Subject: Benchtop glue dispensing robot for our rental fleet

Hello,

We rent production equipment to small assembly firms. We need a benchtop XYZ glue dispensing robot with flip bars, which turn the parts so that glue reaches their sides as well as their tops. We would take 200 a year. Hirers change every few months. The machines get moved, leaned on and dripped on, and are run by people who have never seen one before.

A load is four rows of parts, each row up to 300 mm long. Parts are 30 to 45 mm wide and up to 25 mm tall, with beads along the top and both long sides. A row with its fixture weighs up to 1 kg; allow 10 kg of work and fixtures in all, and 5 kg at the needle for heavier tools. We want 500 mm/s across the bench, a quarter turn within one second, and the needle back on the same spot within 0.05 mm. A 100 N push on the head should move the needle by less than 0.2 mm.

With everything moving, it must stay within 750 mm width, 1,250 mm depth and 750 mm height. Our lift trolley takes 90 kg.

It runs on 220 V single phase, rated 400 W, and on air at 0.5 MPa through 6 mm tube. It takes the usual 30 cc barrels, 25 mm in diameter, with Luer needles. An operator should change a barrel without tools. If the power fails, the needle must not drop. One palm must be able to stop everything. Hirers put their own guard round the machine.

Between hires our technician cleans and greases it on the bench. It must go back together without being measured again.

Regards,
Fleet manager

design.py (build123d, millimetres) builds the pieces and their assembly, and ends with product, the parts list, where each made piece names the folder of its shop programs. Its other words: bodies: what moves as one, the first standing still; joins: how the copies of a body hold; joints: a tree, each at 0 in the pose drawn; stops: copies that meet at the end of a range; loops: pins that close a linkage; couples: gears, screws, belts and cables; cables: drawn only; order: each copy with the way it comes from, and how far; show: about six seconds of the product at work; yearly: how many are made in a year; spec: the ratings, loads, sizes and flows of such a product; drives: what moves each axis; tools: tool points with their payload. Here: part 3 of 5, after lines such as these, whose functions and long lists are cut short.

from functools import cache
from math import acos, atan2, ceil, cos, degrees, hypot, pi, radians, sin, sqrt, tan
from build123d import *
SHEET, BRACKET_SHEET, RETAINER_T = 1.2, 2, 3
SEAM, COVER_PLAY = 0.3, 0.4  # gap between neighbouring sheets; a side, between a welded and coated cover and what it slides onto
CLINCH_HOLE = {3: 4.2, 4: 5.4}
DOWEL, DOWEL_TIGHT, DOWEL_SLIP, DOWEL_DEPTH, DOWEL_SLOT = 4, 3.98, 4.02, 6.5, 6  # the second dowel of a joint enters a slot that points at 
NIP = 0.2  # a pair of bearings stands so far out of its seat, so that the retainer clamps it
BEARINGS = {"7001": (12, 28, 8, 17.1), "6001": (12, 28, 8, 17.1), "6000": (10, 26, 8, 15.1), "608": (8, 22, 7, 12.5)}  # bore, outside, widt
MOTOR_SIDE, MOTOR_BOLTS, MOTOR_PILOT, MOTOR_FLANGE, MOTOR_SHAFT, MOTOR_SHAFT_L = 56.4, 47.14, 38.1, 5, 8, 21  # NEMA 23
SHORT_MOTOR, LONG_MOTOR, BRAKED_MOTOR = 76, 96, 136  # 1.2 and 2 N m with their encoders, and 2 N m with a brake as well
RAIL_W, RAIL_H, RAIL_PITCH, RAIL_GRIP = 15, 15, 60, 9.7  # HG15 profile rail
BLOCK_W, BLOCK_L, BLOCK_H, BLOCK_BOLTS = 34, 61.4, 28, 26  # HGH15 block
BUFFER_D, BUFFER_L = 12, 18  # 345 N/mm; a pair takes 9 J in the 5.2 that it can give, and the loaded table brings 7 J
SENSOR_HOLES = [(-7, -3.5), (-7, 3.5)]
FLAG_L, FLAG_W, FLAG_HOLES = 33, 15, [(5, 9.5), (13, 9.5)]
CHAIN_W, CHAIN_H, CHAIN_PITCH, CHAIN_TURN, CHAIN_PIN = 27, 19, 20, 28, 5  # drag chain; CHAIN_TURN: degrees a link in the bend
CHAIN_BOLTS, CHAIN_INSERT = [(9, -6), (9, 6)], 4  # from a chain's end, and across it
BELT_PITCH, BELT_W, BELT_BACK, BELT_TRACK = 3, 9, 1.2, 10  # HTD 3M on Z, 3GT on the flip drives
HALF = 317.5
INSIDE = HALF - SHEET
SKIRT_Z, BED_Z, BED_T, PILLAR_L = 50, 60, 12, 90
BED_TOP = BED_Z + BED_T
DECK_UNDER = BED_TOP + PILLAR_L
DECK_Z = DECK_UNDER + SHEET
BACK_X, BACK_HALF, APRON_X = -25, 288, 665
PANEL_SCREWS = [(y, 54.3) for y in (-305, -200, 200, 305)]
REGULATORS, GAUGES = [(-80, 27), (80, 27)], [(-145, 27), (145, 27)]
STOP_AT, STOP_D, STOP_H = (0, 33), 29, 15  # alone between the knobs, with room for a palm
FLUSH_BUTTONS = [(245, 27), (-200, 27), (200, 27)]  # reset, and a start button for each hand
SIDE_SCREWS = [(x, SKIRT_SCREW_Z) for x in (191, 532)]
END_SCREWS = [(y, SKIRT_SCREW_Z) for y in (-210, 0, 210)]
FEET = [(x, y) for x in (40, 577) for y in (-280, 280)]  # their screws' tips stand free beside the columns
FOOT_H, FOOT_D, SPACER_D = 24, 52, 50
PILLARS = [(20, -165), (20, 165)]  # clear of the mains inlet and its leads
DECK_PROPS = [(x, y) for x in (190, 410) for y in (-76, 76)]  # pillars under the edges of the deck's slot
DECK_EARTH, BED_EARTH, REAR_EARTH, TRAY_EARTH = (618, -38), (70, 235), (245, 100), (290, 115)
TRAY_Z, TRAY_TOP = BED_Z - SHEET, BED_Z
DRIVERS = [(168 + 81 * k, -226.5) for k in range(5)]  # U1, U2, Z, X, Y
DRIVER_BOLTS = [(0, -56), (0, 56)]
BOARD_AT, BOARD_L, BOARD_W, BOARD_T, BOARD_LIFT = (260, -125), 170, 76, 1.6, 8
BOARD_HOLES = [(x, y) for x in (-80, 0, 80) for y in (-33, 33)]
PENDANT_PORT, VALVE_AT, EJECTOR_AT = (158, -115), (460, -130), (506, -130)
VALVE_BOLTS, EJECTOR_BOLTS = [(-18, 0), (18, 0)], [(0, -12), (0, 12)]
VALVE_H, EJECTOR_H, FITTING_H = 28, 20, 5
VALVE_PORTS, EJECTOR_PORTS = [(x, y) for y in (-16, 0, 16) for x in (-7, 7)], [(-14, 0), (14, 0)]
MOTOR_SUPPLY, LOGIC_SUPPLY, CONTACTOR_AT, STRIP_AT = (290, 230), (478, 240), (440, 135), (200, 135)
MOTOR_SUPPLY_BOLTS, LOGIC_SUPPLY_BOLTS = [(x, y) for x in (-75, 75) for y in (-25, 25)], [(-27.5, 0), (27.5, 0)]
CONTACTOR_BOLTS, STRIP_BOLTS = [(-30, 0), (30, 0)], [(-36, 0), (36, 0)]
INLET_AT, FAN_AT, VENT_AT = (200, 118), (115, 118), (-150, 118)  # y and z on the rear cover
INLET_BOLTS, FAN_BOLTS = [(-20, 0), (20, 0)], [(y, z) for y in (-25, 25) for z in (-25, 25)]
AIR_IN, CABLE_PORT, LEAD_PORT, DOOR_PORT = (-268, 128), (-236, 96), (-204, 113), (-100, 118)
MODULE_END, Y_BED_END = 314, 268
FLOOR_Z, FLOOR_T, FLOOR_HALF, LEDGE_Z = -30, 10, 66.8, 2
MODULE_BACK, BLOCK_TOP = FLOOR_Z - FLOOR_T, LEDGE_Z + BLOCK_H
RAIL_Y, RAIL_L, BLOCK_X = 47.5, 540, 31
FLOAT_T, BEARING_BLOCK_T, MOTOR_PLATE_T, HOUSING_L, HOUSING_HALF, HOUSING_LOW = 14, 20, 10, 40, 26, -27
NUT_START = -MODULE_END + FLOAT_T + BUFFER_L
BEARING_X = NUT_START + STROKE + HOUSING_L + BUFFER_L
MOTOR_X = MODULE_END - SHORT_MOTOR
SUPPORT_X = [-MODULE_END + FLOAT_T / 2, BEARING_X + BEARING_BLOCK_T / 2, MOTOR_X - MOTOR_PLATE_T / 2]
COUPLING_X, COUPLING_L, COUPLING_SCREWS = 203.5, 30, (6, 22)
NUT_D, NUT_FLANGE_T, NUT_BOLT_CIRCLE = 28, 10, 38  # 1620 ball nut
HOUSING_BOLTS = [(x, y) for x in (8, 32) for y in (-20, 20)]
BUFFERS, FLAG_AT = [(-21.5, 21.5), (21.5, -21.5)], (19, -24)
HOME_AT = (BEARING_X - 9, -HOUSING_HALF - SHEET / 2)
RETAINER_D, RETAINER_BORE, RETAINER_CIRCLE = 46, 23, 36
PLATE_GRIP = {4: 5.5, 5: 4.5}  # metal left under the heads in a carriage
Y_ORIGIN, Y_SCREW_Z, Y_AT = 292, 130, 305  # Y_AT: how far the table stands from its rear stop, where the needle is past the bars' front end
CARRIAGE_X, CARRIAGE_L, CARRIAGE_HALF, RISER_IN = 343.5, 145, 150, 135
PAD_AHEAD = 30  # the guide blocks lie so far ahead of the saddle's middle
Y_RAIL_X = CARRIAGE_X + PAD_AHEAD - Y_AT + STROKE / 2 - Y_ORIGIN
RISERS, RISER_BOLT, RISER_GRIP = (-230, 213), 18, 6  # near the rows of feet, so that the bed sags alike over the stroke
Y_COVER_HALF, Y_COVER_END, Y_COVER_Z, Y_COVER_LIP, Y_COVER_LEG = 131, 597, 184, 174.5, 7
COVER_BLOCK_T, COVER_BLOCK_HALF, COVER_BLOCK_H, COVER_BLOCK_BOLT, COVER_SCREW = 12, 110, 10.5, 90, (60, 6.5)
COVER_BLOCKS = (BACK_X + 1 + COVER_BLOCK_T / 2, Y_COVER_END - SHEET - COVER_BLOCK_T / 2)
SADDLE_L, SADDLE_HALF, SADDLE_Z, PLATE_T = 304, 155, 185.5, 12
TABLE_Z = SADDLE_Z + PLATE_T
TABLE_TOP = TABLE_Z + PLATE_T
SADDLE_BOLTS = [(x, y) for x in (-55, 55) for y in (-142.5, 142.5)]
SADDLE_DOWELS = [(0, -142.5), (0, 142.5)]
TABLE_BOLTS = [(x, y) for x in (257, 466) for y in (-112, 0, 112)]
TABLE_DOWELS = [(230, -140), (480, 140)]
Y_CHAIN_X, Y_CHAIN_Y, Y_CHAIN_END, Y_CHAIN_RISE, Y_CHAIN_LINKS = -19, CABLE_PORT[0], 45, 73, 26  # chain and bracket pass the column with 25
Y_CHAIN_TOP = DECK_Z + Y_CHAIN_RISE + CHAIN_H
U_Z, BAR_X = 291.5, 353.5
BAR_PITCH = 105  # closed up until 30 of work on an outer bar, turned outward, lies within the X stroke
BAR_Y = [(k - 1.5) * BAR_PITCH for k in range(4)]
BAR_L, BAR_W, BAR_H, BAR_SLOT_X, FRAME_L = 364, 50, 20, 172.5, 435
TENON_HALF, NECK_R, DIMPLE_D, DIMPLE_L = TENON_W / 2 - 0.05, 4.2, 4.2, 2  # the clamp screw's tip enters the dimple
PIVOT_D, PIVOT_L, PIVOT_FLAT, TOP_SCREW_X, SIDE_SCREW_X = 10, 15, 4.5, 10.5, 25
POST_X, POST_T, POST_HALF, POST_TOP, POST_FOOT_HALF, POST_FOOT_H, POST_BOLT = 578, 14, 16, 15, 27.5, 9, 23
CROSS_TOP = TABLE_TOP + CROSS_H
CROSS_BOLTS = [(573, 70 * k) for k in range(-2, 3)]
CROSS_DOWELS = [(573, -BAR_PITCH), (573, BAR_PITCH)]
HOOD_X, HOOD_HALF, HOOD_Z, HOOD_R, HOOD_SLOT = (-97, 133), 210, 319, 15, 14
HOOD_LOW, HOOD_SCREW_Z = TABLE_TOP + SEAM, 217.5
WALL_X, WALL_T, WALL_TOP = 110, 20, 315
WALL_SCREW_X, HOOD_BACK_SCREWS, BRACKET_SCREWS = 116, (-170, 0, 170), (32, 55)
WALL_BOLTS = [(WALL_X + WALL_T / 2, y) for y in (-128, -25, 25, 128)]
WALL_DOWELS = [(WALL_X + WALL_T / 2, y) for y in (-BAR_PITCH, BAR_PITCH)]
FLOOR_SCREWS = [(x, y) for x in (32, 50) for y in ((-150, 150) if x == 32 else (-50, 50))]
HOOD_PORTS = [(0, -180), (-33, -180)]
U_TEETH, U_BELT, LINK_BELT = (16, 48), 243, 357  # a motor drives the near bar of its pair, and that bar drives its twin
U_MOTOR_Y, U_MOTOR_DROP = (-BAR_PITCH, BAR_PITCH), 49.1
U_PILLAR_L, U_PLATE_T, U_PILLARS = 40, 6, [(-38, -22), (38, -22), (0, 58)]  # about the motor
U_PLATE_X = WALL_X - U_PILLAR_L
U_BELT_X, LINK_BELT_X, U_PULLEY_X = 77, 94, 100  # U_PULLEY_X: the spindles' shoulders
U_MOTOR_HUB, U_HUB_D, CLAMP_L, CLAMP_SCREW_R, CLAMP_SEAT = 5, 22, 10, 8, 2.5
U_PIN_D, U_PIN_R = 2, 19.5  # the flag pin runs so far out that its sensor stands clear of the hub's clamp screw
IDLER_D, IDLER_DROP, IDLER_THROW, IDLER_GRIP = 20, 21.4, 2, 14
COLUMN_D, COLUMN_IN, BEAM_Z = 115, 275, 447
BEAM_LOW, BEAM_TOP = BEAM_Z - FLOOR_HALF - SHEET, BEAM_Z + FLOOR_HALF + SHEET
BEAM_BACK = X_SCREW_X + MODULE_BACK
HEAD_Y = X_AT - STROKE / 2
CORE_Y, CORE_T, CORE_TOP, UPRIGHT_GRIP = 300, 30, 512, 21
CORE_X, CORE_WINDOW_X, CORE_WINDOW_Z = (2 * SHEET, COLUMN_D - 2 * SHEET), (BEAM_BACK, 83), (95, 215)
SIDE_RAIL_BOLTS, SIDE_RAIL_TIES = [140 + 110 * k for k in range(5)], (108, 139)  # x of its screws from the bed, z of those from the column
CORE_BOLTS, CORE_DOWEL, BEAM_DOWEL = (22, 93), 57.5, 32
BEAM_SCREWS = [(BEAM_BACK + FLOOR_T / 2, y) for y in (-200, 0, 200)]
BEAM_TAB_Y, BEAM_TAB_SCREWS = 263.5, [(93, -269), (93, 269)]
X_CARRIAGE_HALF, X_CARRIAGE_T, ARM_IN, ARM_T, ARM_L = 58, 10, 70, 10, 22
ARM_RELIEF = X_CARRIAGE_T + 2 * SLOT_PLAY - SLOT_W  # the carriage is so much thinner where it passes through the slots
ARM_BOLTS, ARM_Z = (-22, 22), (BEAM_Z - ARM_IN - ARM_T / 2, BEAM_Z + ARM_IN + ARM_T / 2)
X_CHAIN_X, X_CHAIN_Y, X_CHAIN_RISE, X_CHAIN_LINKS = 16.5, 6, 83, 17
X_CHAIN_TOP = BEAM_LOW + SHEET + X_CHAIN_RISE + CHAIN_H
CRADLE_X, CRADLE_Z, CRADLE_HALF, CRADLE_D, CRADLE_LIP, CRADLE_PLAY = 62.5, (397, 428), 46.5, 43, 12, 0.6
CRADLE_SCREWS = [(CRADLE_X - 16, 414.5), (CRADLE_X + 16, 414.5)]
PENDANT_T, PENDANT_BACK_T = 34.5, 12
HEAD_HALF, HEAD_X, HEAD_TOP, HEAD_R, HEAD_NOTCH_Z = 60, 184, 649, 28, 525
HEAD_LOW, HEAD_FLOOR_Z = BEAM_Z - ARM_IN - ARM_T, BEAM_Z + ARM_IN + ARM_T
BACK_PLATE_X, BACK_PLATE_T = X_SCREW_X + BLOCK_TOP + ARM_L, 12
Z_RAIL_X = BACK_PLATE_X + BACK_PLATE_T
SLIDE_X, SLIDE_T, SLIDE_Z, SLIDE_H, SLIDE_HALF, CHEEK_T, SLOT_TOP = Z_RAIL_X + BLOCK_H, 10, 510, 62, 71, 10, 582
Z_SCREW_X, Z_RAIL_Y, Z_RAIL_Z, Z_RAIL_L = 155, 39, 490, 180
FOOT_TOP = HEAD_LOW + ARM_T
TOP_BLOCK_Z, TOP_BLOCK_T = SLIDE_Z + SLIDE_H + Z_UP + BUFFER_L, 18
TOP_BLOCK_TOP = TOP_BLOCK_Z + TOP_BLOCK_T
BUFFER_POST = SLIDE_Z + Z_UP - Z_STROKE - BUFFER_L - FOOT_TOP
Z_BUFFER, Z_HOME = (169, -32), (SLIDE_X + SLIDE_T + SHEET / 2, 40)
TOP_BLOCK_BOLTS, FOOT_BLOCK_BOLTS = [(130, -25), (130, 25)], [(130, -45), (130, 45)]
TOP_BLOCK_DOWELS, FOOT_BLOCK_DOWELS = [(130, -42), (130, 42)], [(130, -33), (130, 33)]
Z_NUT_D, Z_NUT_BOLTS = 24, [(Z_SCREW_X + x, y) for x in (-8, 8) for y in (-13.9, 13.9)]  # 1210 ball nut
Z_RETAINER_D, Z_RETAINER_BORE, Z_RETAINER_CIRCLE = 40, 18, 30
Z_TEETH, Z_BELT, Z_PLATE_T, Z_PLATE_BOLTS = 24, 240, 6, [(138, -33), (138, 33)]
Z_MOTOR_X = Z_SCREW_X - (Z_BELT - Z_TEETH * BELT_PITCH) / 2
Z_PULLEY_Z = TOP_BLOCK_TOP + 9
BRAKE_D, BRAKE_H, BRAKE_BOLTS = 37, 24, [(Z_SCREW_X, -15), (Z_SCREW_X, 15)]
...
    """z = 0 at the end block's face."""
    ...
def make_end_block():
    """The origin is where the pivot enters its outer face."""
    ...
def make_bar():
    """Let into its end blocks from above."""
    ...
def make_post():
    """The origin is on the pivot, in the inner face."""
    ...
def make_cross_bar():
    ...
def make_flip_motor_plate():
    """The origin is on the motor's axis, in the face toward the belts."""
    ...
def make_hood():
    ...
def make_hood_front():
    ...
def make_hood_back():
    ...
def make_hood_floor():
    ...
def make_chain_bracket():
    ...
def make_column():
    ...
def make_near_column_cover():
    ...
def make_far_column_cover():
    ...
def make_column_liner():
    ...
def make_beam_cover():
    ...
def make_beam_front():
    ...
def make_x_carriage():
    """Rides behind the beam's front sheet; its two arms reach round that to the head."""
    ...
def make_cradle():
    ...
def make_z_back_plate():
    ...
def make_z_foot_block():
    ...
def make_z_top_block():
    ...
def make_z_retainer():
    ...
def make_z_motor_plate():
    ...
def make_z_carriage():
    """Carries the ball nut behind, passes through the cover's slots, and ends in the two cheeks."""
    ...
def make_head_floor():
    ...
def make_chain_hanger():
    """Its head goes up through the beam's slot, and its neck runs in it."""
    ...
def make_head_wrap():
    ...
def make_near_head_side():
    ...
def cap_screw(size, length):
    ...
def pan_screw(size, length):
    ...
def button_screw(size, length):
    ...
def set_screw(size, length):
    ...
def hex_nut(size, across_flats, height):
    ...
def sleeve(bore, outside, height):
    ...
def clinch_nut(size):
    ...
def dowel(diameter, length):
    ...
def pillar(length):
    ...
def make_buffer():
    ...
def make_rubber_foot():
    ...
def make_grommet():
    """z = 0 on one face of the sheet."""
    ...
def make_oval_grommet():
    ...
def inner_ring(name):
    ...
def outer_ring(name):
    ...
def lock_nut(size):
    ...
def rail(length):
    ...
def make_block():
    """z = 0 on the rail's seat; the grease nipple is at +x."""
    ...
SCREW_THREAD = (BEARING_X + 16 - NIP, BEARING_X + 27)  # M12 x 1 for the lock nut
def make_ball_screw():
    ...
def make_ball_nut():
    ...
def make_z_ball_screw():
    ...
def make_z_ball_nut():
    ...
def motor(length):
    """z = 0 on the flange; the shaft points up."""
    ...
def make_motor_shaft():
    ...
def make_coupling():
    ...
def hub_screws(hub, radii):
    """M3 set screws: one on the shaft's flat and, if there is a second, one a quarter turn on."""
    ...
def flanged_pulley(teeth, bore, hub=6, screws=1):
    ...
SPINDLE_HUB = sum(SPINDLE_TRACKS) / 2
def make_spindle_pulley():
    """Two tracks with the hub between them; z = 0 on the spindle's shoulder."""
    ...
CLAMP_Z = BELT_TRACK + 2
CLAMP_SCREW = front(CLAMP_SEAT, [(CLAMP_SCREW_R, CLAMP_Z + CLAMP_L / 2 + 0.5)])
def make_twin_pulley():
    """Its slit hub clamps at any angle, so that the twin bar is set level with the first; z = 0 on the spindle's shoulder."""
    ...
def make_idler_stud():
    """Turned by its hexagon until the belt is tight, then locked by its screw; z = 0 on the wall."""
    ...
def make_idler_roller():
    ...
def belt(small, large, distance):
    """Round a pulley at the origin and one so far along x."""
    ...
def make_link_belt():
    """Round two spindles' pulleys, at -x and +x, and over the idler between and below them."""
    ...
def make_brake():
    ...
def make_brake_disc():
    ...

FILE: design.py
@cache
def make_sensor():
    """The flag passes along x between the two forks."""
    with BuildPart() as part:
        along_z(rectangle(-11, 3, -6.7, 6.7), 0, 3)
        along_x(upright((6.7, 0), (6.7, 14, 1), (2.5, 14), (2.5, 5)), -3, 3)
        drilled(top(3, SENSOR_HOLES), 3.2, 3)
    return part.part


def both_sides(sketch, z0, z1):
    along_z(sketch, z0, z1)
    along_z(sketch, -z1, -z0)


@cache
def chain_link(pins=True, eyes=True):
    """Runs along x from its pins to its eyes; +y is the inside of the bend. An end link lacks one of the two, and has M3 inserts."""
    half, high, first, second = CHAIN_W / 2, CHAIN_H / 2, CENTRE, [(CHAIN_PITCH, 0)]
    laps = [circles(at, CHAIN_H + 0.4) for at, there in ((first, pins), (second, eyes)) if there]
    x0, x1 = (3 if pins else 0), CHAIN_PITCH - (3 if eyes else 0)
    cheek = rectangle(x0, x1, -high, high) - laps
    with BuildPart() as part:
        both_sides(cheek, half - 2.6, half)
        if pins:
            both_sides(circles(first, CHAIN_H) + rectangle(0, CHAIN_PITCH / 2, -high, high), half - 1.2, half)
            both_sides(circles(first, CHAIN_PIN), half - 2.5, half - 1.2)
        if eyes:
            both_sides(circles(second, CHAIN_H) + rectangle(CHAIN_PITCH / 2, CHAIN_PITCH, -high, high) - circles(second, CHAIN_PIN + 0.1), half - 2.5, half - 1.3)
        along_z(rectangle(0.4, CHAIN_PITCH - 0.4, -high, 1.5 - high), 2.6 - half, half - 2.6)
        along_z(rectangle(5.5, CHAIN_PITCH - 5.5, high - 1.5, high), 2.6 - half, half - 2.6)
        if not (pins and eyes):
            along_z(rectangle(5, CHAIN_PITCH - 5, -high, CHAIN_INSERT - high), 2.6 - half, half - 2.6)
            drilled(near(-high, chain_inserts(eyes)), 3, CHAIN_INSERT)
    return part.part


def chain_inserts(fixed_end):
    return [(along if fixed_end else CHAIN_PITCH - along, across) for along, across in CHAIN_BOLTS]


def chain_frames(turns):
    """Each link's place from the fixed end on, and last that of the pin which the moving end has."""
    frames, x, y, angle = [], CHAIN_PITCH, CHAIN_H / 2, 0
    for turn in [*turns, 0]:
        angle += turn
        frames.append((x, y, angle))
        x, y = x + CHAIN_PITCH * cos(radians(angle)), y + CHAIN_PITCH * sin(radians(angle))
    return frames


def chain_turns(links, reach, rise):
    """The angle at each pin when the moving end lies so far ahead of the fixed end and so far above it: a flat run, the bend, a straight run back."""
    start, bend = links / 2, 180 / CHAIN_TURN
    for _ in range(100):
        turns = [CHAIN_TURN * max(0, min(k + 1, start + bend) - max(k, start)) for k in range(links)]
        x, y, _ = chain_frames(turns)[-1]
        start += (reach + CHAIN_PITCH - x) / (3 * CHAIN_PITCH)
        bend += degrees((y - CHAIN_H / 2 - rise) / (links - start) / CHAIN_PITCH) / CHAIN_TURN
    return turns


# ================================================================ bought: electrics and air
DRIVER_PORTS = {"signal": (29, 38, 34), "power": (29, -40, 34), "motor": (29, -10, 34)}


@cache
def make_driver():
    with BuildPart() as part:
        along_z(rectangles(CENTRE, 75.5, 118), 0, 3)
        along_z(rectangles(CENTRE, 75.5, 105), 3, 24)
        along_z(rectangles([(-35 + 7 * k, 0) for k in range(8)], 2, 105), 24, 34)
        for (x, y, z), length in zip(DRIVER_PORTS.values(), (22, 12, 40)):
            along_z(rectangles([(x, y)], 11, length), 24, z)
        clear(top(3, DRIVER_BOLTS), 3, 3)
    return part.part


def supply(length, width, bolts, size):
    """An enclosed supply, 30 high, with its terminals on a step at the -x end."""
    with BuildPart() as part:
        along_y(outline((-length / 2, 0), (length / 2, 0), (length / 2, 30), (16 - length / 2, 30), (16 - length / 2, 18), (-length / 2, 18)), -width / 2, width / 2)
        along_z(slots([(8, 8 * k) for k in range(-3, 4)], length / 2, 3), 29, 30, CUT)
        drilled(under(0, bolts), size, 6)
    return part.part


def footed_box(length, width, height, bolts, ports=()):
    """A case along x between two lugs, with 4 mm push fittings on top."""
    with BuildPart() as part:
        along_z(rectangles(CENTRE, 2 * bolts[1][0] + 9, width / 2, 2), 0, 3)
        along_z(rectangles(CENTRE, length, width, 1.5), 0, height)
        clear(top(3, bolts), 3, 3)
        for port in ports:
            along_z(circles([port], 9) - circles([port], 4), height, height + FITTING_H)
    return part.part


def make_mains_inlet():
    """IEC C14; z = 0 on the panel's outside."""
    with BuildPart() as part:
        along_z(outline((-16, -27, 2), (16, -27, 2), (25, 0, 4), (16, 27, 2), (-16, 27, 2), (-25, 0, 4)), 0, 3)
        along_z(rectangles(CENTRE, 27.4, 47.4, 1), -36, 0)
        along_z(outline((-12, 5), (12, 5), (12, 16), (7, 21), (-7, 21), (-12, 16)), -12, 3, CUT)
        along_z(rectangles([(-7, 11), (7, 11), (0, 15)], 2, 4), -12, 0)
        along_z(rectangles([(0, -16)], 19, 12, 1), 3, 6)
        clear(top(3, INLET_BOLTS), 3, 3)
    return part.part


def make_fan():
    with BuildPart() as part:
        along_z(rectangles(CENTRE, 60, 60, 4), 0, 15)
        drilled(top(15, CENTRE), 57, 15)
        along_z(circles(CENTRE, 25), 0, 14)
        along_z(rectangles(CENTRE, 58, 3), 0, 2)
        with PolarLocations(19, 7):
            with Locations((0, 0, 8)):
                Box(16, 12, 1, rotation=(40, 0, 0))
        clear(top(15, FAN_BOLTS), 4, 15)
    return part.part


BUTTON_BODY = [(16, 0), (16, -10), (14, -10), (14, -24), (0, -24)]  # z = 0 on the panel's face; M16 x 1 thread


@cache
def make_button():
    with BuildPart() as part:
        turned([(0, 1.2), (14, 1.2), (14, 1.5), (17, 1.5), (19, 0), *BUTTON_BODY])
    return part.part


def make_stop_button():
    """A ribbed mushroom head, turned to release."""
    with BuildPart() as part:
        turned([(0, STOP_H), (STOP_D / 2, STOP_H, 20), (STOP_D, STOP_H - 2, 1), (STOP_D, 7), (15, 7), (15, 2.5), (20, 2.5), (20, 0), *BUTTON_BODY])
        with Locations((0, 0, STOP_H - 4)):
            with PolarLocations(STOP_D / 2 + 0.2, 24):
                Cylinder(0.8, 9, mode=CUT)
    return part.part


@cache
def make_regulator():
    """z = 0 on the panel's face; M28 x 1 thread."""
    with BuildPart() as part:
        turned([(0, 34), (20, 34), (20, 35), (26.4, 35, 2), (27.4, 8), (25, 8), (25, 7), (28, 7), (28, -SHEET), (0, -SHEET)])
        with Locations((0, 0, 22)):
            with PolarLocations(14.3, 8):
                Cylinder(1.2, 20, mode=CUT)
        along_z(rectangles(CENTRE, 34, 32, 4), -38, -SHEET)
        with Locations(*under(-38, [(-10, 0), (0, 10), (10, 0)])):
            Cylinder(4.8, 10, align=UPWARD)
    return part.part


@cache
def make_gauge():
    with BuildPart() as part:
        turned([(0, 1.5), (37, 1.5), (38, 3), (43, 3, 1.2), (43, 0), (40, 0), (40, -20), (10, -20), (10, -34), (0, -34)])
        with Locations((0, 0, 1.5)):
            with PolarLocations(15.5, 11, -45, 270, endpoint=True):
                Box(3.5, 0.6, 0.6, mode=CUT)
        along_z(outline((3, 2), (2, 3), (-10, -10)), 1.5, 2)
    return part.part


@cache
def make_gauge_clamp():
    with BuildPart() as part:
        along_y(bent([(-23, -SHEET), (-23, -23), (23, -23), (23, -SHEET)]), -8, 8)
        drilled(under(-23, CENTRE), 10.3, SHEET)
    return part.part


@cache
def make_bulkhead():
    """Push fitting, 6 mm outside and 4 mm inside; z = 0 on the panel's outside; M14 x 1 thread."""
    with BuildPart() as part:
        turned([(6, 11), (12, 11), (12, 9.5), (9, 9.5), (9, 8), (13, 8), (13, 0), (14, 0), (14, -12), (11, -12), (11, -15), (4, -15), (4, -3), (6, -3)])
        along_z(hexagon(17), 0, 4)
        drilled(top(11, CENTRE), 6, 14)
    return part.part


def make_door_socket():
    """M12 socket for the guard's door switch; z = 0 on the panel's outside; M16 x 1.5 thread."""
    with BuildPart() as part:
        turned([(0, 4), (8.5, 4), (8.5, -3), (12, -3), (12, 6), (19, 6), (19, 0), (16, 0), (16, -12), (0, -12)])
        drilled(top(4, ring(5)), 1, 5)
    return part.part


def make_gland():
    """M16 x 1.5, closed on the pendant's lead; z = 0 on the sheet."""
    with BuildPart() as part:
        turned([(0, -8), (16, -8), (16, 7), (21, 7), (21, 20), (15, 25), (0, 25)])
        along_z(hexagon(19), 0, 3.5)
        drilled(top(25, CENTRE), 6.5, 33)
    return part.part


@cache
def make_earth_lug():
    with BuildPart() as part:
        along_z(slots([(5, 0)], 18, 8), 0, 0.8)
        along_x(rectangle(-2, 2, 0, 4, 1.5), 8, 16)
        drilled(top(0.8, CENTRE), 4.3, 0.8)
    return part.part


@cache
def make_toothed_washer():
    """DIN 6797 A 4.3, pressed flat; its teeth bite through the coat."""
    with BuildPart() as part:
        with BuildSketch() as teeth:
            Circle(3.1)
            with PolarLocations(3.3, 8):
                Rectangle(1.2, 1.4)
        extrude(teeth.sketch, 0.5)
        drilled(top(0.5, CENTRE), 4.3, 0.5)
    return part.part


def make_cable_tie():
    with BuildPart() as part:
        along_z(rectangles(CENTRE, 20, 21, 7), -1.2, 1.2)
        along_z(rectangles([(-11.5, -4)], 4, 4, 0.8), -2, 2)
        along_z(rectangles(CENTRE, 18, 19, 6), -2, 2, CUT)
    return part.part


# ================================================================ bought: syringe and pendant
def make_syringe():
    """30 cc barrel with a 6% Luer tip; z = 0 at its neck."""
    with BuildPart() as part:
        high, collar = BARREL_TOP - BARREL_Z, SEAT_Z - 2 - BARREL_Z
        along_z(slots(CENTRE, 33, 28), high - 3, high)
        turned([(0, high), (BARREL_D, high), (BARREL_D, 8), (BARREL_NECK, 0), (LUER_D, 0), (LUER_D, collar), (4.3, collar), (4, collar - 5), (0, collar - 5)])
        turned([(0, high), (22.4, high), (22.4, 9), (2, 0), (2, collar - 5), (0, collar - 5)], CUT)
    return part.part


def make_needle():
    """18 gauge, on a Luer taper; z = 0 at its tip."""
    with BuildPart() as part:
        hub = SEAT_Z - 2 - NEEDLE_Z
        turned([(0.84, 0), (1.27, 0), (1.27, hub - 11), (3, hub - 10), (LUER_D, hub), (4.3, hub), (4, hub - 5), (0.84, hub - 7)])
    return part.part


def make_o_ring():
    """Stretched over the barrel to mark its depth; it seals nothing."""
    with BuildPart() as part:
        Torus(BARREL_D / 2 + 1.5, BARREL_CORD / 2)
    return part.part


PENDANT_TOP, PENDANT_LOW, SCREEN, KEYPAD, KEY_PITCH = 115, -98, (68, 54, 71), (-32.5, 32.5, -75, 37), 15.3  # from the cradle's upper edge


def pendant_outline():
    with BuildSketch() as sketch:
        with BuildLine():
            side = [(59.5, PENDANT_TOP - 6), (59.5, 40), (57.8, 29), (52.5, 18), (46, 1), (43.6, -14), (42, PENDANT_LOW + 4.5)]
            for way in (1, -1):
                points = [(way * u, v) for u, v in side]
                Line(points[0], points[1])
                Spline(*points[1:-1], tangents=((0, -1), (-0.02 * way, -1)))
                Line(points[-2], points[-1])
            ThreePointArc(side[0], (0, PENDANT_TOP), (-side[0][0], side[0][1]))
            ThreePointArc(side[-1], (0, PENDANT_LOW), (-side[-1][0], side[-1][1]))
        make_face()
        fillet([v for v in sketch.vertices() if abs(v.Y) > 90], 4)
    return sketch.sketch


def keypad(mode):
    """31 keys on one mat."""
    columns, z = [(k - 1.5) * KEY_PITCH for k in range(4)], (PENDANT_T - 3, PENDANT_T + 0.4)
    along_z(rectangle(*KEYPAD, 3), z[0] - 1, z[0], mode)
    along_z(rectangles([(columns[0], 27), (columns[3], 27)], 13.4, 12, 2), *z, mode)
    along_z(rectangles([(0, 27)], 20, 12, 2), *z, mode)
    along_z(rectangles([(u, 12 - 14.4 * k) for u in columns for k in range(3)], 13.4, 12.6, 2), *z, mode)
    along_z(rectangles([(u, -31 - 11.5 * k) for u in columns for k in range(4)], 13.4, 10, 2), *z, mode)


def cradle_ledges():
    along_z(rectangles(pair(CRADLE_HALF - BRACKET_SHEET - CRADLE_PLAY + 5, -20), 10, 40), 0, PENDANT_T, CUT)

def make_pendant():
    with BuildPart() as part:
        along_z(pendant_outline(), PENDANT_BACK_T, PENDANT_T)
        fillet(part.edges().group_by(Axis.Z)[-1], 3)
        cradle_ledges()
        for way in (1, -1):  # the shoulders fall away beside the screen
            along_y(outline((way * 43, PENDANT_T + 0.2), (way * 55, PENDANT_T - 1, 12), (way * 61, PENDANT_T - 13), (way * 61, PENDANT_T + 0.2)), 0, PENDANT_TOP, CUT)
        width, height, middle = SCREEN
        extrude(Plane.XY.offset(PENDANT_T) * rectangles([(0, middle)], width + 5, height + 5), amount=-2.5, taper=45, mode=CUT)
        along_z(rectangles([(0, middle)], width, height), PENDANT_T - 5, PENDANT_T, CUT)
        along_z(rectangle(*KEYPAD, 3), PENDANT_T - 0.5, PENDANT_T, CUT)
        keypad(CUT)
        along_y(rectangle(-8.5, 8.5, 14, 23), PENDANT_LOW, PENDANT_LOW + 8, CUT)  # DE-9 socket
    return part.part


def make_pendant_back():
    with BuildPart() as part:
        along_z(pendant_outline(), 0, PENDANT_BACK_T)
        fillet(part.edges().group_by(Axis.Z)[0], 3)
        cradle_ledges()
        along_z(upright((36, PENDANT_TOP - 6), (30.5, PENDANT_TOP + 19.5, 8)), 4, PENDANT_BACK_T - 1)
        along_z(outline((-26, PENDANT_TOP), (26, PENDANT_TOP), (25, PENDANT_TOP + 12.5, 4), (9, PENDANT_TOP + 12.5, 6), (0, PENDANT_TOP + 17, 8), (-9, PENDANT_TOP + 12.5, 6), (-25, PENDANT_TOP + 12.5, 4)), 4, PENDANT_BACK_T, CUT)
    return part.part


def make_pendant_screen():
    with BuildPart() as part:
        along_z(rectangles([(0, SCREEN[2])], *SCREEN[:2]), PENDANT_T - 5, PENDANT_T - 2.5)
    return part.part


def make_pendant_keys():
    with BuildPart() as part:
        keypad(Mode.ADD)
    return part.part


PLUG_Z, PLUG_END = 18.5, PENDANT_LOW - 37


def make_pendant_plug():
    """DE-9 hood with two thumbscrews and a ribbed relief."""
    low = PENDANT_LOW
    with BuildPart() as part:
        along_z(upright((4.5, low - 23), (10, low - 17, 3), (11, low - 9), (16.5, low - 9, 1), (16.5, low, 1)), PLUG_Z - 7, PLUG_Z + 7)
        along_y(rectangle(-8.5, 8.5, 14, 23), low, low + 6)
        along_y(circles(pair(12.8, PLUG_Z), 5), low - 20, low - 5)
        along_y(circles(pair(12.8, PLUG_Z), 7), low - 33, low - 18)
        along_y(circles([(0, PLUG_Z)], 8), PLUG_END, low - 20)
        for k in range(3):
            along_y(circles([(0, PLUG_Z)], 11.5 - k), low - 27 - 4 * k, low - 24.5 - 4 * k)
        along_z(rectangles([(0, low - 9 - 3 * k) for k in range(4)], 11, 1), PLUG_Z + 6.5, PLUG_Z + 7, CUT)
    return part.part


# ================================================================ places of the copies
def module(places):
    return each(AXES, places)


def on_head(places):
    return each([HEAD], places)


def on_panel(points, z=0):
    return each([PANEL], top(z, points))


RAILS = [axis * Pos(x, y, LEDGE_Z) for axis, x in zip(AXES, (Y_RAIL_X, 0)) for y in (-RAIL_Y, RAIL_Y)]
PADS = [Y_CARRIAGE * Pos(PAD_AHEAD, 0, 0), X_CARRIAGE]
GUIDE_BLOCKS = each(PADS, [Pos(x, y, -BLOCK_H) * Rot(0, 0, 180 if x < 0 else 0) for x, y in BLOCKS])
SCREW_AXES = module(front(0, CENTRE))
COUPLINGS = module(front(COUPLING_X, CENTRE))
MOTORS = each(module(back(MOTOR_X, CENTRE)), [Rot(0, 0, 180)])
FLIP_MOTORS = sunk(U_PLATES, U_PLATE_T)
Z_MOTOR = HEAD * Pos(Z_MOTOR_X, 0, TOP_BLOCK_TOP) * Rot(0, 0, -90)
Z_AXIS = HEAD * Pos(Z_SCREW_X, 0, 0)
Z_PULLEYS = [Z_AXIS * Pos(0, 0, Z_PULLEY_Z), Z_MOTOR * Pos(0, 0, Z_PULLEY_Z - TOP_BLOCK_TOP)]
MOTOR_PULLEYS = front(U_BELT_X - BELT_TRACK / 2 - 1 - U_MOTOR_HUB, U_MOTORS)
SPINDLE_PULLEYS, TWIN_PULLEYS = (each(back(U_PULLEY_X, SPINDLES[k::2]), [Rot(0, 0, 180)]) for k in range(2))
U_BELTS = each(front(U_BELT_X, U_MOTORS), [Rot(0, 0, degrees(atan2(U_MOTOR_DROP, -BAR_PITCH / 2)))])
IDLERS = back(WALL_X, about(IDLER_SCREWS, [(-IDLER_THROW, 0)]))
SCREW_PAIRS, SPINDLE_PAIRS = module(front(BEARING_X - NIP, CENTRE)), front(WALL_X - NIP, SPINDLES)
SIDE_BY_SIDE = top(0, CENTRE) + top(BEARINGS["6001"][2], CENTRE)
RETAINERS = behind(SCREW_PAIRS + SPINDLE_PAIRS, 0)
Z_RETAINER = Z_AXIS * Pos(0, 0, TOP_BLOCK_TOP + NIP)
SMALL_BEARINGS = [Z_AXIS * Pos(0, 0, FOOT_TOP - 7), Z_RETAINER * Pos(0, 0, -14), Z_RETAINER * Pos(0, 0, -7)] + front(POST_X + POST_T - 7, SPINDLES)
FLOAT_BEARINGS = module(back(FLOAT_T - MODULE_END, CENTRE))
SENSORS = module(top(FLOOR_Z, [HOME_AT])) + [HEAD * Z_HOME_AT] + each(U_PLATES, [U_HOME_AT])
FLAGS = each(NUTS, [FLAG]) + [HEAD * Z_FLAG_AT]
BULKHEADS = back(BACK_X, [AIR_IN]) + on_head(far(HEAD_HALF, [AIR_OUT]))
COLUMN_FACES = front(COLUMN_D, COLUMN_SCREWS) + back(0, COLUMN_SCREWS)
HOOD_SCREWS = back(HOOD_X[0], [(y, HOOD_SCREW_Z) for y in HOOD_BACK_SCREWS]) + sides(HOOD_HALF, [(x, HOOD_SCREW_Z) for x in BRACKET_SCREWS])
TAB_SCREWS = top(BEAM_TOP, BEAM_TAB_SCREWS) + under(BEAM_LOW, BEAM_TAB_SCREWS)
TRAY_LUGS = about(DRIVERS, DRIVER_BOLTS) + about([VALVE_AT], VALVE_BOLTS) + about([EJECTOR_AT], EJECTOR_BOLTS) + about([CONTACTOR_AT], CONTACTOR_BOLTS) + about([STRIP_AT], STRIP_BOLTS)
BOARD_POSTS = top(TRAY_Z, about([BOARD_AT], BOARD_HOLES))
BUTTONS = on_panel([STOP_AT] + FLUSH_BUTTONS)
# axis: (frame of the fixed end, links, reach, rise)
CHAINS = {"Y": (near(Y_CHAIN_Y, [(Y_CHAIN_X, DECK_Z)])[0], Y_CHAIN_LINKS, Y_CHAIN_END - Y_CHAIN_X, Y_CHAIN_RISE),
          "X": (front(X_CHAIN_X, [(X_CHAIN_Y, BEAM_LOW + SHEET)])[0], X_CHAIN_LINKS, HEAD_Y, X_CHAIN_RISE)}
TURNS = {axis: chain_turns(*chain[1:]) for axis, chain in CHAINS.items()}
LINKS = {axis: [CHAINS[axis][0] * Pos(x, y) * Rot(0, 0, angle) for x, y, angle in chain_frames(turns)[:-1]] for axis, turns in TURNS.items()}
FIXED_ENDS = {axis: at * Pos(0, CHAIN_H / 2) for axis, (at, *_) in CHAINS.items()}
MOVING_ENDS = {axis: at * Pos(reach + CHAIN_PITCH, CHAIN_H / 2 + rise) * Rot(0, 0, 180) for axis, (at, _, reach, rise) in CHAINS.items()}
EARTH_STUDS = (each(top(BED_TOP, [BED_EARTH]), [Rot(0, 0, 180)]) + each(under(DECK_UNDER, [DECK_EARTH]), [Rot(0, 0, -90)]) + each(front(BACK_X + SHEET, [REAR_EARTH]), [Rot(0, 0, 90)])
               + each(top(TRAY_TOP, [TRAY_EARTH]), [Rot(0, 0, 180)]))
EARTH_LUGS = lifted(EARTH_STUDS, 0.5)
LOOP_R = (DECK_Z + CHAIN_H / 2 - CABLE_PORT[1]) / 2  # the cables' loop behind the base

if __name__ == "__main__":
    assembly = Compound(children=[
        make_bed_plate(),  # Bed plate-1
        *[Pos(0, y, 0) * make_side_rail() for y in (-CORE_Y, CORE_Y)],  # Side rail
        *[at * cap_screw(6, 20) for at in under(BED_TOP - 5.5, SIDE_RAIL_SCREWS)],  # Side rail screw
        *[at * cap_screw(6, 45) for at in back(CORE_WINDOW_X[1], [(y, z) for y in (-CORE_Y, CORE_Y) for z in SIDE_RAIL_TIES])],  # Tie screw
        *[at * make_foot_spacer() for at in top(FOOT_H, FEET)],  # Foot spacer
        *[at * make_rubber_foot() for at in top(0, FEET)],  # Rubber foot
        *[at * cap_screw(8, 60) for at in under(12, FEET)],  # Foot screw
        *[at * pillar(PILLAR_L) for at in top(BED_TOP, PILLARS + DECK_PROPS)],  # Deck pillar
        make_deck(),  # Deck-1
        *[Pos(0, y, 0) * make_base_side() for y in (-HALF, INSIDE)],  # Base side
        make_front_panel(),  # Front panel-1
        make_rear_cover(),  # Rear cover-1
        *[at * pan_screw(4, 10) for at in sides(HALF, SIDE_SCREWS) + back(BACK_X, END_SCREWS) + front(APRON_X, END_SCREWS)],  # Skirt screw
        *[at * button_screw(4, 8) for at in top(DECK_Z, PILLARS)],  # Deck screw
        *[at * pan_screw(3, 6) for at in on_panel(PANEL_SCREWS)],  # Panel screw
        *[at * clinch_nut(3) for at in behind(on_panel(PANEL_SCREWS), 2 * SHEET)],  # Panel clinch nut
        *[at * make_regulator() for at in on_panel(REGULATORS)],  # Regulator
        *[at * hex_nut(28, 32, 4) for at in on_panel(REGULATORS)],  # Regulator nut
        *[at * make_gauge() for at in on_panel(GAUGES)],  # Gauge
        *[at * make_gauge_clamp() for at in on_panel(GAUGES)],  # Gauge clamp
        *[at * hex_nut(10, 14, 4) for at in behind(on_panel(GAUGES), 23)],  # Gauge nut
        BUTTONS[0] * make_stop_button(),  # Stop button-1
        BUTTONS[1] * make_button(),  # Reset button-1
        *[at * make_button() for at in BUTTONS[2:]],  # Start button
        *[at * hex_nut(16, 19, 3) for at in behind(BUTTONS, SHEET)],  # Button nut
        *[at * make_mains_inlet() for at in back(BACK_X, [INLET_AT])],  # Mains inlet
        *[at * pan_screw(3, 8) for at in back(BACK_X - 3, about([INLET_AT], INLET_BOLTS))],  # Inlet screw
        *[at * clinch_nut(3) for at in front(BACK_X + SHEET, about([INLET_AT], INLET_BOLTS))],  # Inlet clinch nut
        *[at * make_fan() for at in front(BACK_X + SHEET, [FAN_AT])],  # Fan
        *[at * pan_screw(4, 20) for at in back(BACK_X, about([FAN_AT], FAN_BOLTS))],  # Fan screw
        *[at * hex_nut(4, 7, 3.2) for at in front(BACK_X + SHEET + 15, about([FAN_AT], FAN_BOLTS))],  # Fan nut
        *[at * make_door_socket() for at in back(BACK_X, [DOOR_PORT])],  # Door socket
        *[at * make_bulkhead() for at in BULKHEADS],  # Air socket
        *[at * hex_nut(14, 17, 4) for at in behind(BULKHEADS, SHEET)],  # Air socket nut
        *[at * make_grommet() for at in back(BACK_X, [CABLE_PORT]) + under(TABLE_TOP, HOOD_PORTS) + back(BACK_X, [LEAD_PORT])],  # Grommet
        HEAD * Pos(*HEAD_PORT, HEAD_FLOOR_Z + SHEET) * make_oval_grommet(),  # Oval grommet-1
        Pos(*PENDANT_PORT, TRAY_TOP) * make_gland(),  # Cable gland-1
        *[at * hex_nut(16, 22, 5) for at in under(TRAY_Z, [PENDANT_PORT]) + front(BACK_X + SHEET, [DOOR_PORT])],  # Gland nut
        *[at * make_earth_lug() for at in EARTH_LUGS],  # Earth lug
        *[at * make_toothed_washer() for at in EARTH_STUDS],  # Toothed washer
        *[at * button_screw(4, 8) for at in lifted(EARTH_LUGS[:1], 0.8) + behind(EARTH_STUDS[1:], SHEET)],  # Earth screw
        *[at * hex_nut(4, 7, 3.2) for at in lifted(EARTH_LUGS[1:], 0.8)],  # Earth nut
        make_driver_tray(),  # Driver tray-1
        make_supply_tray(),  # Supply tray-1
        *[at * button_screw(4, 10) for at in top(BED_TOP + SHEET, TRAY_BOLTS)],  # Tray screw
        *[at * clinch_nut(3) for at in under(TRAY_Z, TRAY_LUGS)],  # Tray clinch nut
        *[at * cap_screw(3, 6) for at in top(TRAY_TOP + 3, TRAY_LUGS)],  # Lug screw
        *[at * make_driver() for at in top(TRAY_TOP, DRIVERS)],  # Stepper driver
        *[at * sleeve(3, CLINCH_HOLE[3], BOARD_LIFT) for at in BOARD_POSTS],  # Board standoff
        Pos(*BOARD_AT, TRAY_Z + BOARD_LIFT) * make_controller_board(),  # Controller board-1
        *[at * pan_screw(3, 6) for at in lifted(BOARD_POSTS, BOARD_LIFT + BOARD_T)],  # Board screw
        Pos(*VALVE_AT, TRAY_TOP) * footed_box(28, 56, VALVE_H, VALVE_BOLTS, VALVE_PORTS),  # Valve-1
        Pos(*EJECTOR_AT, TRAY_TOP) * Rot(0, 0, 90) * footed_box(16, 44, EJECTOR_H, pair(EJECTOR_BOLTS[1][1]), [(y, x) for x, y in EJECTOR_PORTS]),  # Ejector-1
        Pos(*MOTOR_SUPPLY, TRAY_TOP) * supply(215, 115, MOTOR_SUPPLY_BOLTS, 4),  # Motor supply-1
        Pos(*LOGIC_SUPPLY, TRAY_TOP) * supply(99, 82, LOGIC_SUPPLY_BOLTS, 3),  # Logic supply-1
        *[at * button_screw(4, 6) for at in under(TRAY_Z, about([MOTOR_SUPPLY], MOTOR_SUPPLY_BOLTS))],  # Motor supply screw
        *[at * button_screw(3, 5) for at in under(TRAY_Z, about([LOGIC_SUPPLY], LOGIC_SUPPLY_BOLTS))],  # Logic supply screw
        Pos(*CONTACTOR_AT, TRAY_TOP) * footed_box(50, 34, 31, CONTACTOR_BOLTS),  # Contactor-1
        Pos(*STRIP_AT, TRAY_TOP) * footed_box(63, 22, 17, STRIP_BOLTS),  # Terminal strip-1

        *[at * make_y_riser() for at in top(BED_TOP, [(Y_ORIGIN + x, 0) for x in RISERS])],  # Y riser
        *[at * dowel(DOWEL, 32) for at in top(BED_TOP - 7, [(Y_ORIGIN + x, 0) for x in RISERS])],  # Riser dowel
        *[Y_AXIS * at * cap_screw(6, 35) for at in top(MODULE_BACK + RISER_GRIP, RISER_BOLTS)],  # Riser screw
        Y_AXIS * make_y_bed(),  # Y bed-1
        X_AXIS * make_x_beam(),  # X beam-1
        *[at * rail(RAIL_L) for at in RAILS],  # Rail
        *[at * cap_screw(4, 16) for at in each(RAILS, top(RAIL_GRIP, [(x, 0) for x in rail_holes(RAIL_L)]))],  # Rail screw
        *[at * make_block() for at in GUIDE_BLOCKS],  # Guide block
        *[at * cap_screw(4, 10) for at in each(PADS, top(PLATE_GRIP[4], BLOCK_SCREWS))],  # Block screw
        *[axis * Pos(SUPPORT_X[0], 0, 0) * make_float_block() for axis in AXES],  # Float block
        *[axis * Pos(SUPPORT_X[1], 0, 0) * make_bearing_block() for axis in AXES],  # Bearing block
        *[axis * Pos(SUPPORT_X[2], 0, 0) * make_motor_plate() for axis in AXES],  # Motor plate
        *[at * dowel(DOWEL, 12) for at in module(top(FLOOR_Z - 6.5, [(x, 0) for x in SUPPORT_X]))],  # Support dowel
        *[at * cap_screw(5, 12) for at in module(under(FLOOR_Z - 4.5, SUPPORT_BOLTS))],  # Support screw
        *[at * make_ball_screw() for at in SCREW_AXES],  # Ball screw
        *[at * make_ball_nut() for at in each(NUTS, front(0, CENTRE))],  # Ball nut
        *[at * make_nut_housing() for at in NUTS],  # Nut housing
        *[at * button_screw(5, 20) for at in each(NUTS, back(-NUT_FLANGE_T, ring(NUT_BOLT_CIRCLE)))],  # Flange screw
        *[at * cap_screw(5, 12) for at in each(NUTS, top(BLOCK_TOP + PLATE_GRIP[5], HOUSING_BOLTS))],  # Housing screw
        *[at * outer_ring("6000") for at in FLOAT_BEARINGS],  # Float bearing outer ring
        *[at * inner_ring("6000") for at in FLOAT_BEARINGS],  # Float bearing inner ring
        *[at * outer_ring("7001") for at in each(SCREW_PAIRS, SIDE_BY_SIDE)],  # Screw bearing outer ring
        *[at * inner_ring("7001") for at in each(SCREW_PAIRS, SIDE_BY_SIDE)],  # Screw bearing inner ring
        *[at * outer_ring("6001") for at in each(SPINDLE_PAIRS, SIDE_BY_SIDE)],  # Spindle bearing outer ring
        *[at * inner_ring("6001") for at in each(SPINDLE_PAIRS, SIDE_BY_SIDE)],  # Spindle bearing inner ring
        *[at * make_retainer() for at in RETAINERS],  # Retainer
        *[at * cap_screw(3, 10) for at in each(RETAINERS, top(RETAINER_T, ring(RETAINER_CIRCLE)))],  # Retainer screw
        *[at * lock_nut(12) for at in lifted(SCREW_AXES, SCREW_THREAD[0]) + behind(SPINDLE_PAIRS, 0)],  # Lock nut
        *[at * make_coupling() for at in COUPLINGS],  # Coupling
        *[at * set_screw(4, 8) for at in each(COUPLINGS, far(12.5, [(0, COUPLING_SCREWS[0])]) + far(11.5, [(0, COUPLING_SCREWS[1])]))],  # Coupling set screw
        *[at * motor(LONG_MOTOR) for at in MOTORS[:1]],  # Long motor
        *[at * make_motor_shaft() for at in MOTORS[:1]],  # Long motor shaft
        *[at * motor(BRAKED_MOTOR) for at in FLIP_MOTORS],  # Flip motor
        *[at * make_motor_shaft() for at in FLIP_MOTORS],  # Flip motor shaft
        *[at * motor(SHORT_MOTOR) for at in (MOTORS[1], Z_MOTOR)],  # Short motor
        *[at * make_motor_shaft() for at in (MOTORS[1], Z_MOTOR)],  # Short motor shaft
        *[at * cap_screw(4, 12) for at in each(MOTORS, under(-MOTOR_FLANGE, square(MOTOR_BOLTS)))],  # Motor screw
        *[at * make_buffer() for at in module(front(NUT_START - BUFFER_L, BUFFERS) + back(BEARING_X, BUFFERS)) + on_head(top(FOOT_TOP + BUFFER_POST, [Z_BUFFER]) + under(TOP_BLOCK_Z, [Z_BUFFER]))],  # Buffer
        *[at * make_sensor() for at in SENSORS],  # Home sensor
        *[at * button_screw(3, 8) for at in each(SENSORS, top(3, SENSOR_HOLES))],  # Sensor screw
        *[at * make_flag() for at in FLAGS],  # Flag
        *[at * cap_screw(3, 6) for at in each(FLAGS, top(SHEET, FLAG_HOLES))],  # Flag screw

        Y_CARRIAGE * make_y_carriage(),  # Y carriage-1
        make_y_cover(),  # Y cover-1
        make_y_cover_rib(),  # Y cover rib-1
        Pos(COVER_BLOCKS[0], 0, DECK_Z) * make_cover_rest(),  # Cover rest-1
        Pos(COVER_BLOCKS[1], 0, DECK_Z) * make_cover_block(),  # Cover block-1
        *[at * pan_screw(3, 8) for at in under(DECK_UNDER, [(x, y) for x in COVER_BLOCKS for y in (-COVER_BLOCK_BOLT, COVER_BLOCK_BOLT)])],  # Cover block screw
        *[at * pan_screw(3, 8) for at in front(Y_COVER_END, pair(COVER_SCREW[0], DECK_Z + COVER_SCREW[1]))],  # Y cover screw
        Pos(CARRIAGE_X, 0, SADDLE_Z) * make_saddle(),  # Saddle-1
        *[at * cap_screw(5, 16) for at in top(SADDLE_Z + 6, about([(CARRIAGE_X, 0)], SADDLE_BOLTS))],  # Saddle screw
        *[at * dowel(DOWEL, 12) for at in top(SADDLE_Z - 6, about([(CARRIAGE_X, 0)], SADDLE_DOWELS)) + top(TABLE_Z - 6.5, TABLE_DOWELS) + top(TABLE_TOP - 6.5, WALL_DOWELS + CROSS_DOWELS)],  # Table dowel
        Pos(0, 0, TABLE_Z) * make_table(),  # Table-1
        *[at * cap_screw(5, 16) for at in top(TABLE_Z + 6.5, TABLE_BOLTS)],  # Table screw
        *[at * chain_link(pins=False) for at in FIXED_ENDS.values()],  # Chain anchor
        *[at * chain_link() for at in LINKS["Y"] + LINKS["X"]],  # Chain link
        *[at * chain_link(eyes=False) for at in MOVING_ENDS.values()],  # Chain end
        *[at * button_screw(3, 5) for at in under(DECK_UNDER, Y_CHAIN_FIXED) + under(BEAM_LOW, X_CHAIN_BOLTS)],  # Chain anchor screw
        *[at * button_screw(3, 6) for at in top(Y_CHAIN_TOP + BRACKET_SHEET, Y_CHAIN_MOVING) + on_head(top(X_CHAIN_TOP + BRACKET_SHEET, X_CHAIN_BOLTS))],  # Chain end screw
        Pos(BACK_X - LOOP_R - 1, Y_CHAIN_Y, CABLE_PORT[1] + LOOP_R) * make_cable_tie(),  # Cable tie-1

        make_bearing_wall(),  # Bearing wall-1
        *[at * cap_screw(6, 16) for at in under(TABLE_TOP - 5.5, WALL_BOLTS)],  # Wall screw
        *[at * make_spindle() for at in front(WALL_X, SPINDLES)],  # Spindle
        *[at * make_spindle_pulley() for at in SPINDLE_PULLEYS],  # Spindle pulley
        *[at * set_screw(4, 6) for at in each(SPINDLE_PULLEYS, far(PIVOT_FLAT + 6, [(0, SPINDLE_HUB)]))],  # Spindle set screw
        *[at * make_twin_pulley() for at in TWIN_PULLEYS],  # Twin pulley
        *[at * cap_screw(3, 8) for at in each(TWIN_PULLEYS, CLAMP_SCREW)],  # Hub clamp screw
        *[at * dowel(U_PIN_D, 16) for at in each(TWIN_PULLEYS, top(CLAMP_Z - 6, [(U_PIN_R, 0)]))],  # Flag pin
        *[at * make_idler_stud() for at in IDLERS],  # Idler stud
        *[at * make_idler_roller() for at in IDLERS],  # Idler roller
        *[at * cap_screw(5, 25) for at in front(WALL_X + IDLER_GRIP, IDLER_SCREWS)],  # Idler screw
        *[at * make_link_belt() for at in front(LINK_BELT_X, [(y, U_Z) for y in U_MOTOR_Y])],  # Link belt
        *[at * make_flip_motor_plate() for at in U_PLATES],  # Flip motor plate
        *[at * pillar(U_PILLAR_L) for at in back(WALL_X, about(U_MOTORS, U_PILLARS))],  # Motor pillar
        *[at * cap_screw(4, 14) for at in back(U_PLATE_X - U_PLATE_T, about(U_MOTORS, U_PILLARS))],  # Pillar screw
        *[at * cap_screw(4, 10) for at in each(FLIP_MOTORS + [Z_MOTOR], under(-MOTOR_FLANGE, square(MOTOR_BOLTS)))],  # Belt motor screw
        *[at * flanged_pulley(U_TEETH[0], MOTOR_SHAFT, U_MOTOR_HUB, 2) for at in MOTOR_PULLEYS],  # Flip motor pulley
        *[at * set_screw(3, 4) for at in each(MOTOR_PULLEYS, hub_screws(U_MOTOR_HUB, (7.5, 8))) + each(Z_PULLEYS[1:], hub_screws(6, [7.5])) + each(Z_PULLEYS[:1], hub_screws(6, [6.5]))],  # Pulley set screw
        *[at * belt(*U_TEETH, hypot(BAR_PITCH / 2, U_MOTOR_DROP)) for at in U_BELTS],  # Flip belt
        *[at * make_end_block() for at in END_BLOCKS],  # End block
        *[at * cap_screw(4, 20) for at in each(END_BLOCKS, top(PIVOT_FLAT + 20, [(TOP_SCREW_X, 0)]))],  # Pivot clamp screw
        *[at * cap_screw(4, 20) for y in BAR_Y for at in near(y - TENON_HALF + DIMPLE_L - 20, about([(BAR_X, U_Z)], pair(FRAME_L / 2 - SIDE_SCREW_X)))],  # Bar clamp screw
        *[Pos(BAR_X, y, U_Z) * make_bar() for y in BAR_Y],  # Bar
        *[at * make_idle_pin() for at in front(BAR_X + FRAME_L / 2, SPINDLES)],  # Idle pin
        *[at * outer_ring("608") for at in SMALL_BEARINGS],  # Small bearing outer ring
        *[at * inner_ring("608") for at in SMALL_BEARINGS],  # Small bearing inner ring
        *[at * sleeve(5.3, 10, 1) for at in front(POST_X + POST_T, SPINDLES)],  # Pin washer
        *[at * button_screw(5, 10) for at in front(POST_X + POST_T + 1, SPINDLES)],  # Pin screw
        *[Pos(POST_X, y, U_Z) * make_post() for y in BAR_Y],  # Post

        *[at * cap_screw(4, 20) for at in top(CROSS_TOP + POST_FOOT_H, POST_BOLTS)],  # Post screw
        Pos(0, 0, TABLE_TOP) * make_cross_bar(),  # Cross bar-1
        *[at * cap_screw(4, 20) for at in top(TABLE_TOP + 10.5, CROSS_BOLTS)],  # Cross bar screw
        make_hood_floor(),  # Hood floor-1
        *[at * button_screw(4, 10) for at in top(TABLE_TOP + SHEET, FLOOR_SCREWS)],  # Hood floor screw
        *[at * clinch_nut(4) for at in behind(HOOD_SCREWS[:3], 2 * SHEET) + behind(HOOD_SCREWS[3:], 2 * SHEET + COVER_PLAY)],  # Hood clinch nut
        make_hood(),  # Hood-1
        Pos(HOOD_X[1] - SHEET, 0, 0) * make_hood_front(),  # Hood front-1
        Pos(HOOD_X[0], 0, 0) * make_hood_back(),  # Hood back-1
        *[at * pan_screw(4, 8) for at in HOOD_SCREWS[:3] + lifted(HOOD_SCREWS[3:5], BRACKET_SHEET) + HOOD_SCREWS[5:] + sides(HOOD_HALF, [(WALL_SCREW_X, HOOD_SCREW_Z)])],  # Hood screw
        make_chain_bracket(),  # Chain bracket-1

        *[Pos(0, y, 0) * make_column() for y in (-CORE_Y, CORE_Y)],  # Column
        *[at * cap_screw(8, 20) for at in under(BED_TOP - 3.8, COLUMN_BOLTS)],  # Column screw
        *[at * dowel(DOWEL, 12) for at in top(BED_TOP - 6.5, [(CORE_DOWEL, -CORE_Y), (CORE_DOWEL, CORE_Y)]) + front(BEAM_BACK - 6, pair(CORE_Y, BEAM_Z + BEAM_DOWEL))],  # Column dowel
        *[X_AXIS * at * cap_screw(6, 30) for at in under(MODULE_BACK - UPRIGHT_GRIP, BEAM_BOLTS)],  # Beam screw
        Pos(0, -HALF, 0) * make_near_column_cover(),  # Near column cover-1
        Pos(0, HALF, 0) * make_far_column_cover(),  # Far column cover-1
        *[Pos(COLUMN_D / 2, 0, 0) * Rot(0, 0, turn) * Pos(0, COLUMN_IN, 0) * make_column_liner() for turn in (180, 0)],  # Column liner
        *[at * pan_screw(4, 10) for at in COLUMN_FACES],  # Column cover screw
        make_beam_cover(),  # Beam cover-1
        *[at * button_screw(4, 8) for at in top(BEAM_TOP, BEAM_SCREWS) + under(BEAM_LOW, BEAM_SCREWS)],  # Beam cover screw
        make_beam_front(),  # Beam front-1
        *[at * button_screw(3, 6) for at in TAB_SCREWS],  # Beam front screw
        *[at * clinch_nut(3) for at in behind(TAB_SCREWS, SHEET + BRACKET_SHEET)],  # Beam clinch nut
        X_CARRIAGE * make_x_carriage(),  # X carriage-1
        *[at * dowel(DOWEL, 12) for at in on_head(front(BACK_PLATE_X - 6, [(0, z) for z in ARM_Z]))],  # Arm dowel
        *[at * cap_screw(5, 30) for at in on_head(back(BACK_PLATE_X - ARM_L + ARM_RELIEF, [(y, z) for z in ARM_Z for y in ARM_BOLTS]))],  # Arm screw
        Pos(CRADLE_X, -HALF, 0) * make_cradle(),  # Cradle-1
        *[at * pan_screw(4, 6) for at in near(-HALF - BRACKET_SHEET, CRADLE_SCREWS)],  # Cradle screw
        *[at * clinch_nut(4) for at in far(-INSIDE, CRADLE_SCREWS)],  # Cradle clinch nut
        PENDANT * make_pendant(),  # Pendant-1
        PENDANT * make_pendant_back(),  # Pendant back-1
        PENDANT * make_pendant_screen(),  # Pendant screen-1
        PENDANT * make_pendant_keys(),  # Pendant keys-1
        PENDANT * make_pendant_plug(),  # Pendant plug-1

        HEAD * make_z_back_plate(),  # Z back plate-1
        *[at * Rot(0, 0, 90) * rail(Z_RAIL_L) for at in on_head(front(Z_RAIL_X, pair(Z_RAIL_Y, Z_RAIL_Z)))],  # Z rail
        *[at * cap_screw(4, 16) for at in on_head(front(Z_RAIL_X + RAIL_GRIP, Z_RAIL_BOLTS))],  # Z rail screw
        *[at * Rot(0, 0, 90) * make_block() for at in on_head(front(Z_RAIL_X, Z_BLOCKS))],  # Z block
        *[at * cap_screw(4, 10) for at in on_head(front(SLIDE_X + PLATE_GRIP[4], about(Z_BLOCKS, square(BLOCK_BOLTS))))],  # Z block screw
        *[at * dowel(DOWEL, 12) for at in on_head(top(TOP_BLOCK_Z - 6, TOP_BLOCK_DOWELS) + under(FOOT_TOP + 6, FOOT_BLOCK_DOWELS))],  # Z dowel
        HEAD * make_z_foot_block(),  # Z foot block-1
        *[at * cap_screw(5, 14) for at in on_head(under(FOOT_TOP - 4.5, FOOT_BLOCK_BOLTS))],  # Foot block screw
        HEAD * make_z_top_block(),  # Z top block-1
        *[at * cap_screw(5, 20) for at in on_head(top(TOP_BLOCK_Z + 12, TOP_BLOCK_BOLTS))],  # Top block screw
        Z_AXIS * make_z_ball_screw(),  # Z ball screw-1
        Z_AXIS * Pos(0, 0, SLIDE_Z + SLIDE_H) * make_z_ball_nut(),  # Z ball nut-1
        *[at * button_screw(4, 20) for at in on_head(top(SLIDE_Z + SLIDE_H + NUT_FLANGE_T, Z_NUT_BOLTS))],  # Z flange screw
        Z_RETAINER * make_z_retainer(),  # Z retainer-1
        *[Z_RETAINER * at * cap_screw(3, 10) for at in top(RETAINER_T, ring(Z_RETAINER_CIRCLE))],  # Z retainer screw
        Z_RETAINER * lock_nut(8),  # Z lock nut-1
        Z_AXIS * Pos(0, 0, FOOT_TOP) * make_brake(),  # Brake-1
        Z_AXIS * Pos(0, 0, FOOT_TOP) * make_brake_disc(),  # Brake disc-1
        *[at * cap_screw(3, 30) for at in on_head(top(FOOT_TOP + BRAKE_H, BRAKE_BOLTS))],  # Brake screw
        HEAD * Pos(*Z_BUFFER, FOOT_TOP) * pillar(BUFFER_POST),  # Buffer post-1
        HEAD * Pos(0, 0, TOP_BLOCK_TOP) * make_z_motor_plate(),  # Z motor plate-1
        *[at * cap_screw(5, 16) for at in on_head(top(TOP_BLOCK_TOP + Z_PLATE_T, Z_PLATE_BOLTS))],  # Z plate screw
        Z_PULLEYS[0] * flanged_pulley(Z_TEETH, 6),  # Z screw pulley-1
        Z_PULLEYS[1] * flanged_pulley(Z_TEETH, MOTOR_SHAFT),  # Z motor pulley-1
        HEAD * Pos(Z_MOTOR_X, 0, Z_PULLEY_Z + 12) * belt(Z_TEETH, Z_TEETH, Z_SCREW_X - Z_MOTOR_X),  # Z belt-1
        HEAD * make_z_carriage(),  # Z carriage-1
        HEAD * make_head_floor(),  # Head floor-1
        *[at * button_screw(4, 10) for at in on_head(top(HEAD_FLOOR_Z + SHEET, HEAD_FLOOR_SCREWS))],  # Head floor screw
        *[at * clinch_nut(4) for at in on_head(front(2 * SHEET + COVER_PLAY, HEAD_BACK_SCREWS))],  # Head clinch nut
        HEAD * make_chain_hanger(),  # Chain hanger-1
        *[at * button_screw(3, 5) for at in on_head(top(HEAD_FLOOR_Z + SHEET, HANGER_SCREWS))],  # Hanger screw
        *[at * clinch_nut(3) for at in on_head(under(HEAD_FLOOR_Z - BRACKET_SHEET, HANGER_SCREWS))],  # Hanger clinch nut
        HEAD * make_head_wrap(),  # Head wrap-1
        HEAD * Pos(0, -HEAD_HALF, 0) * make_near_head_side(),  # Near head side-1
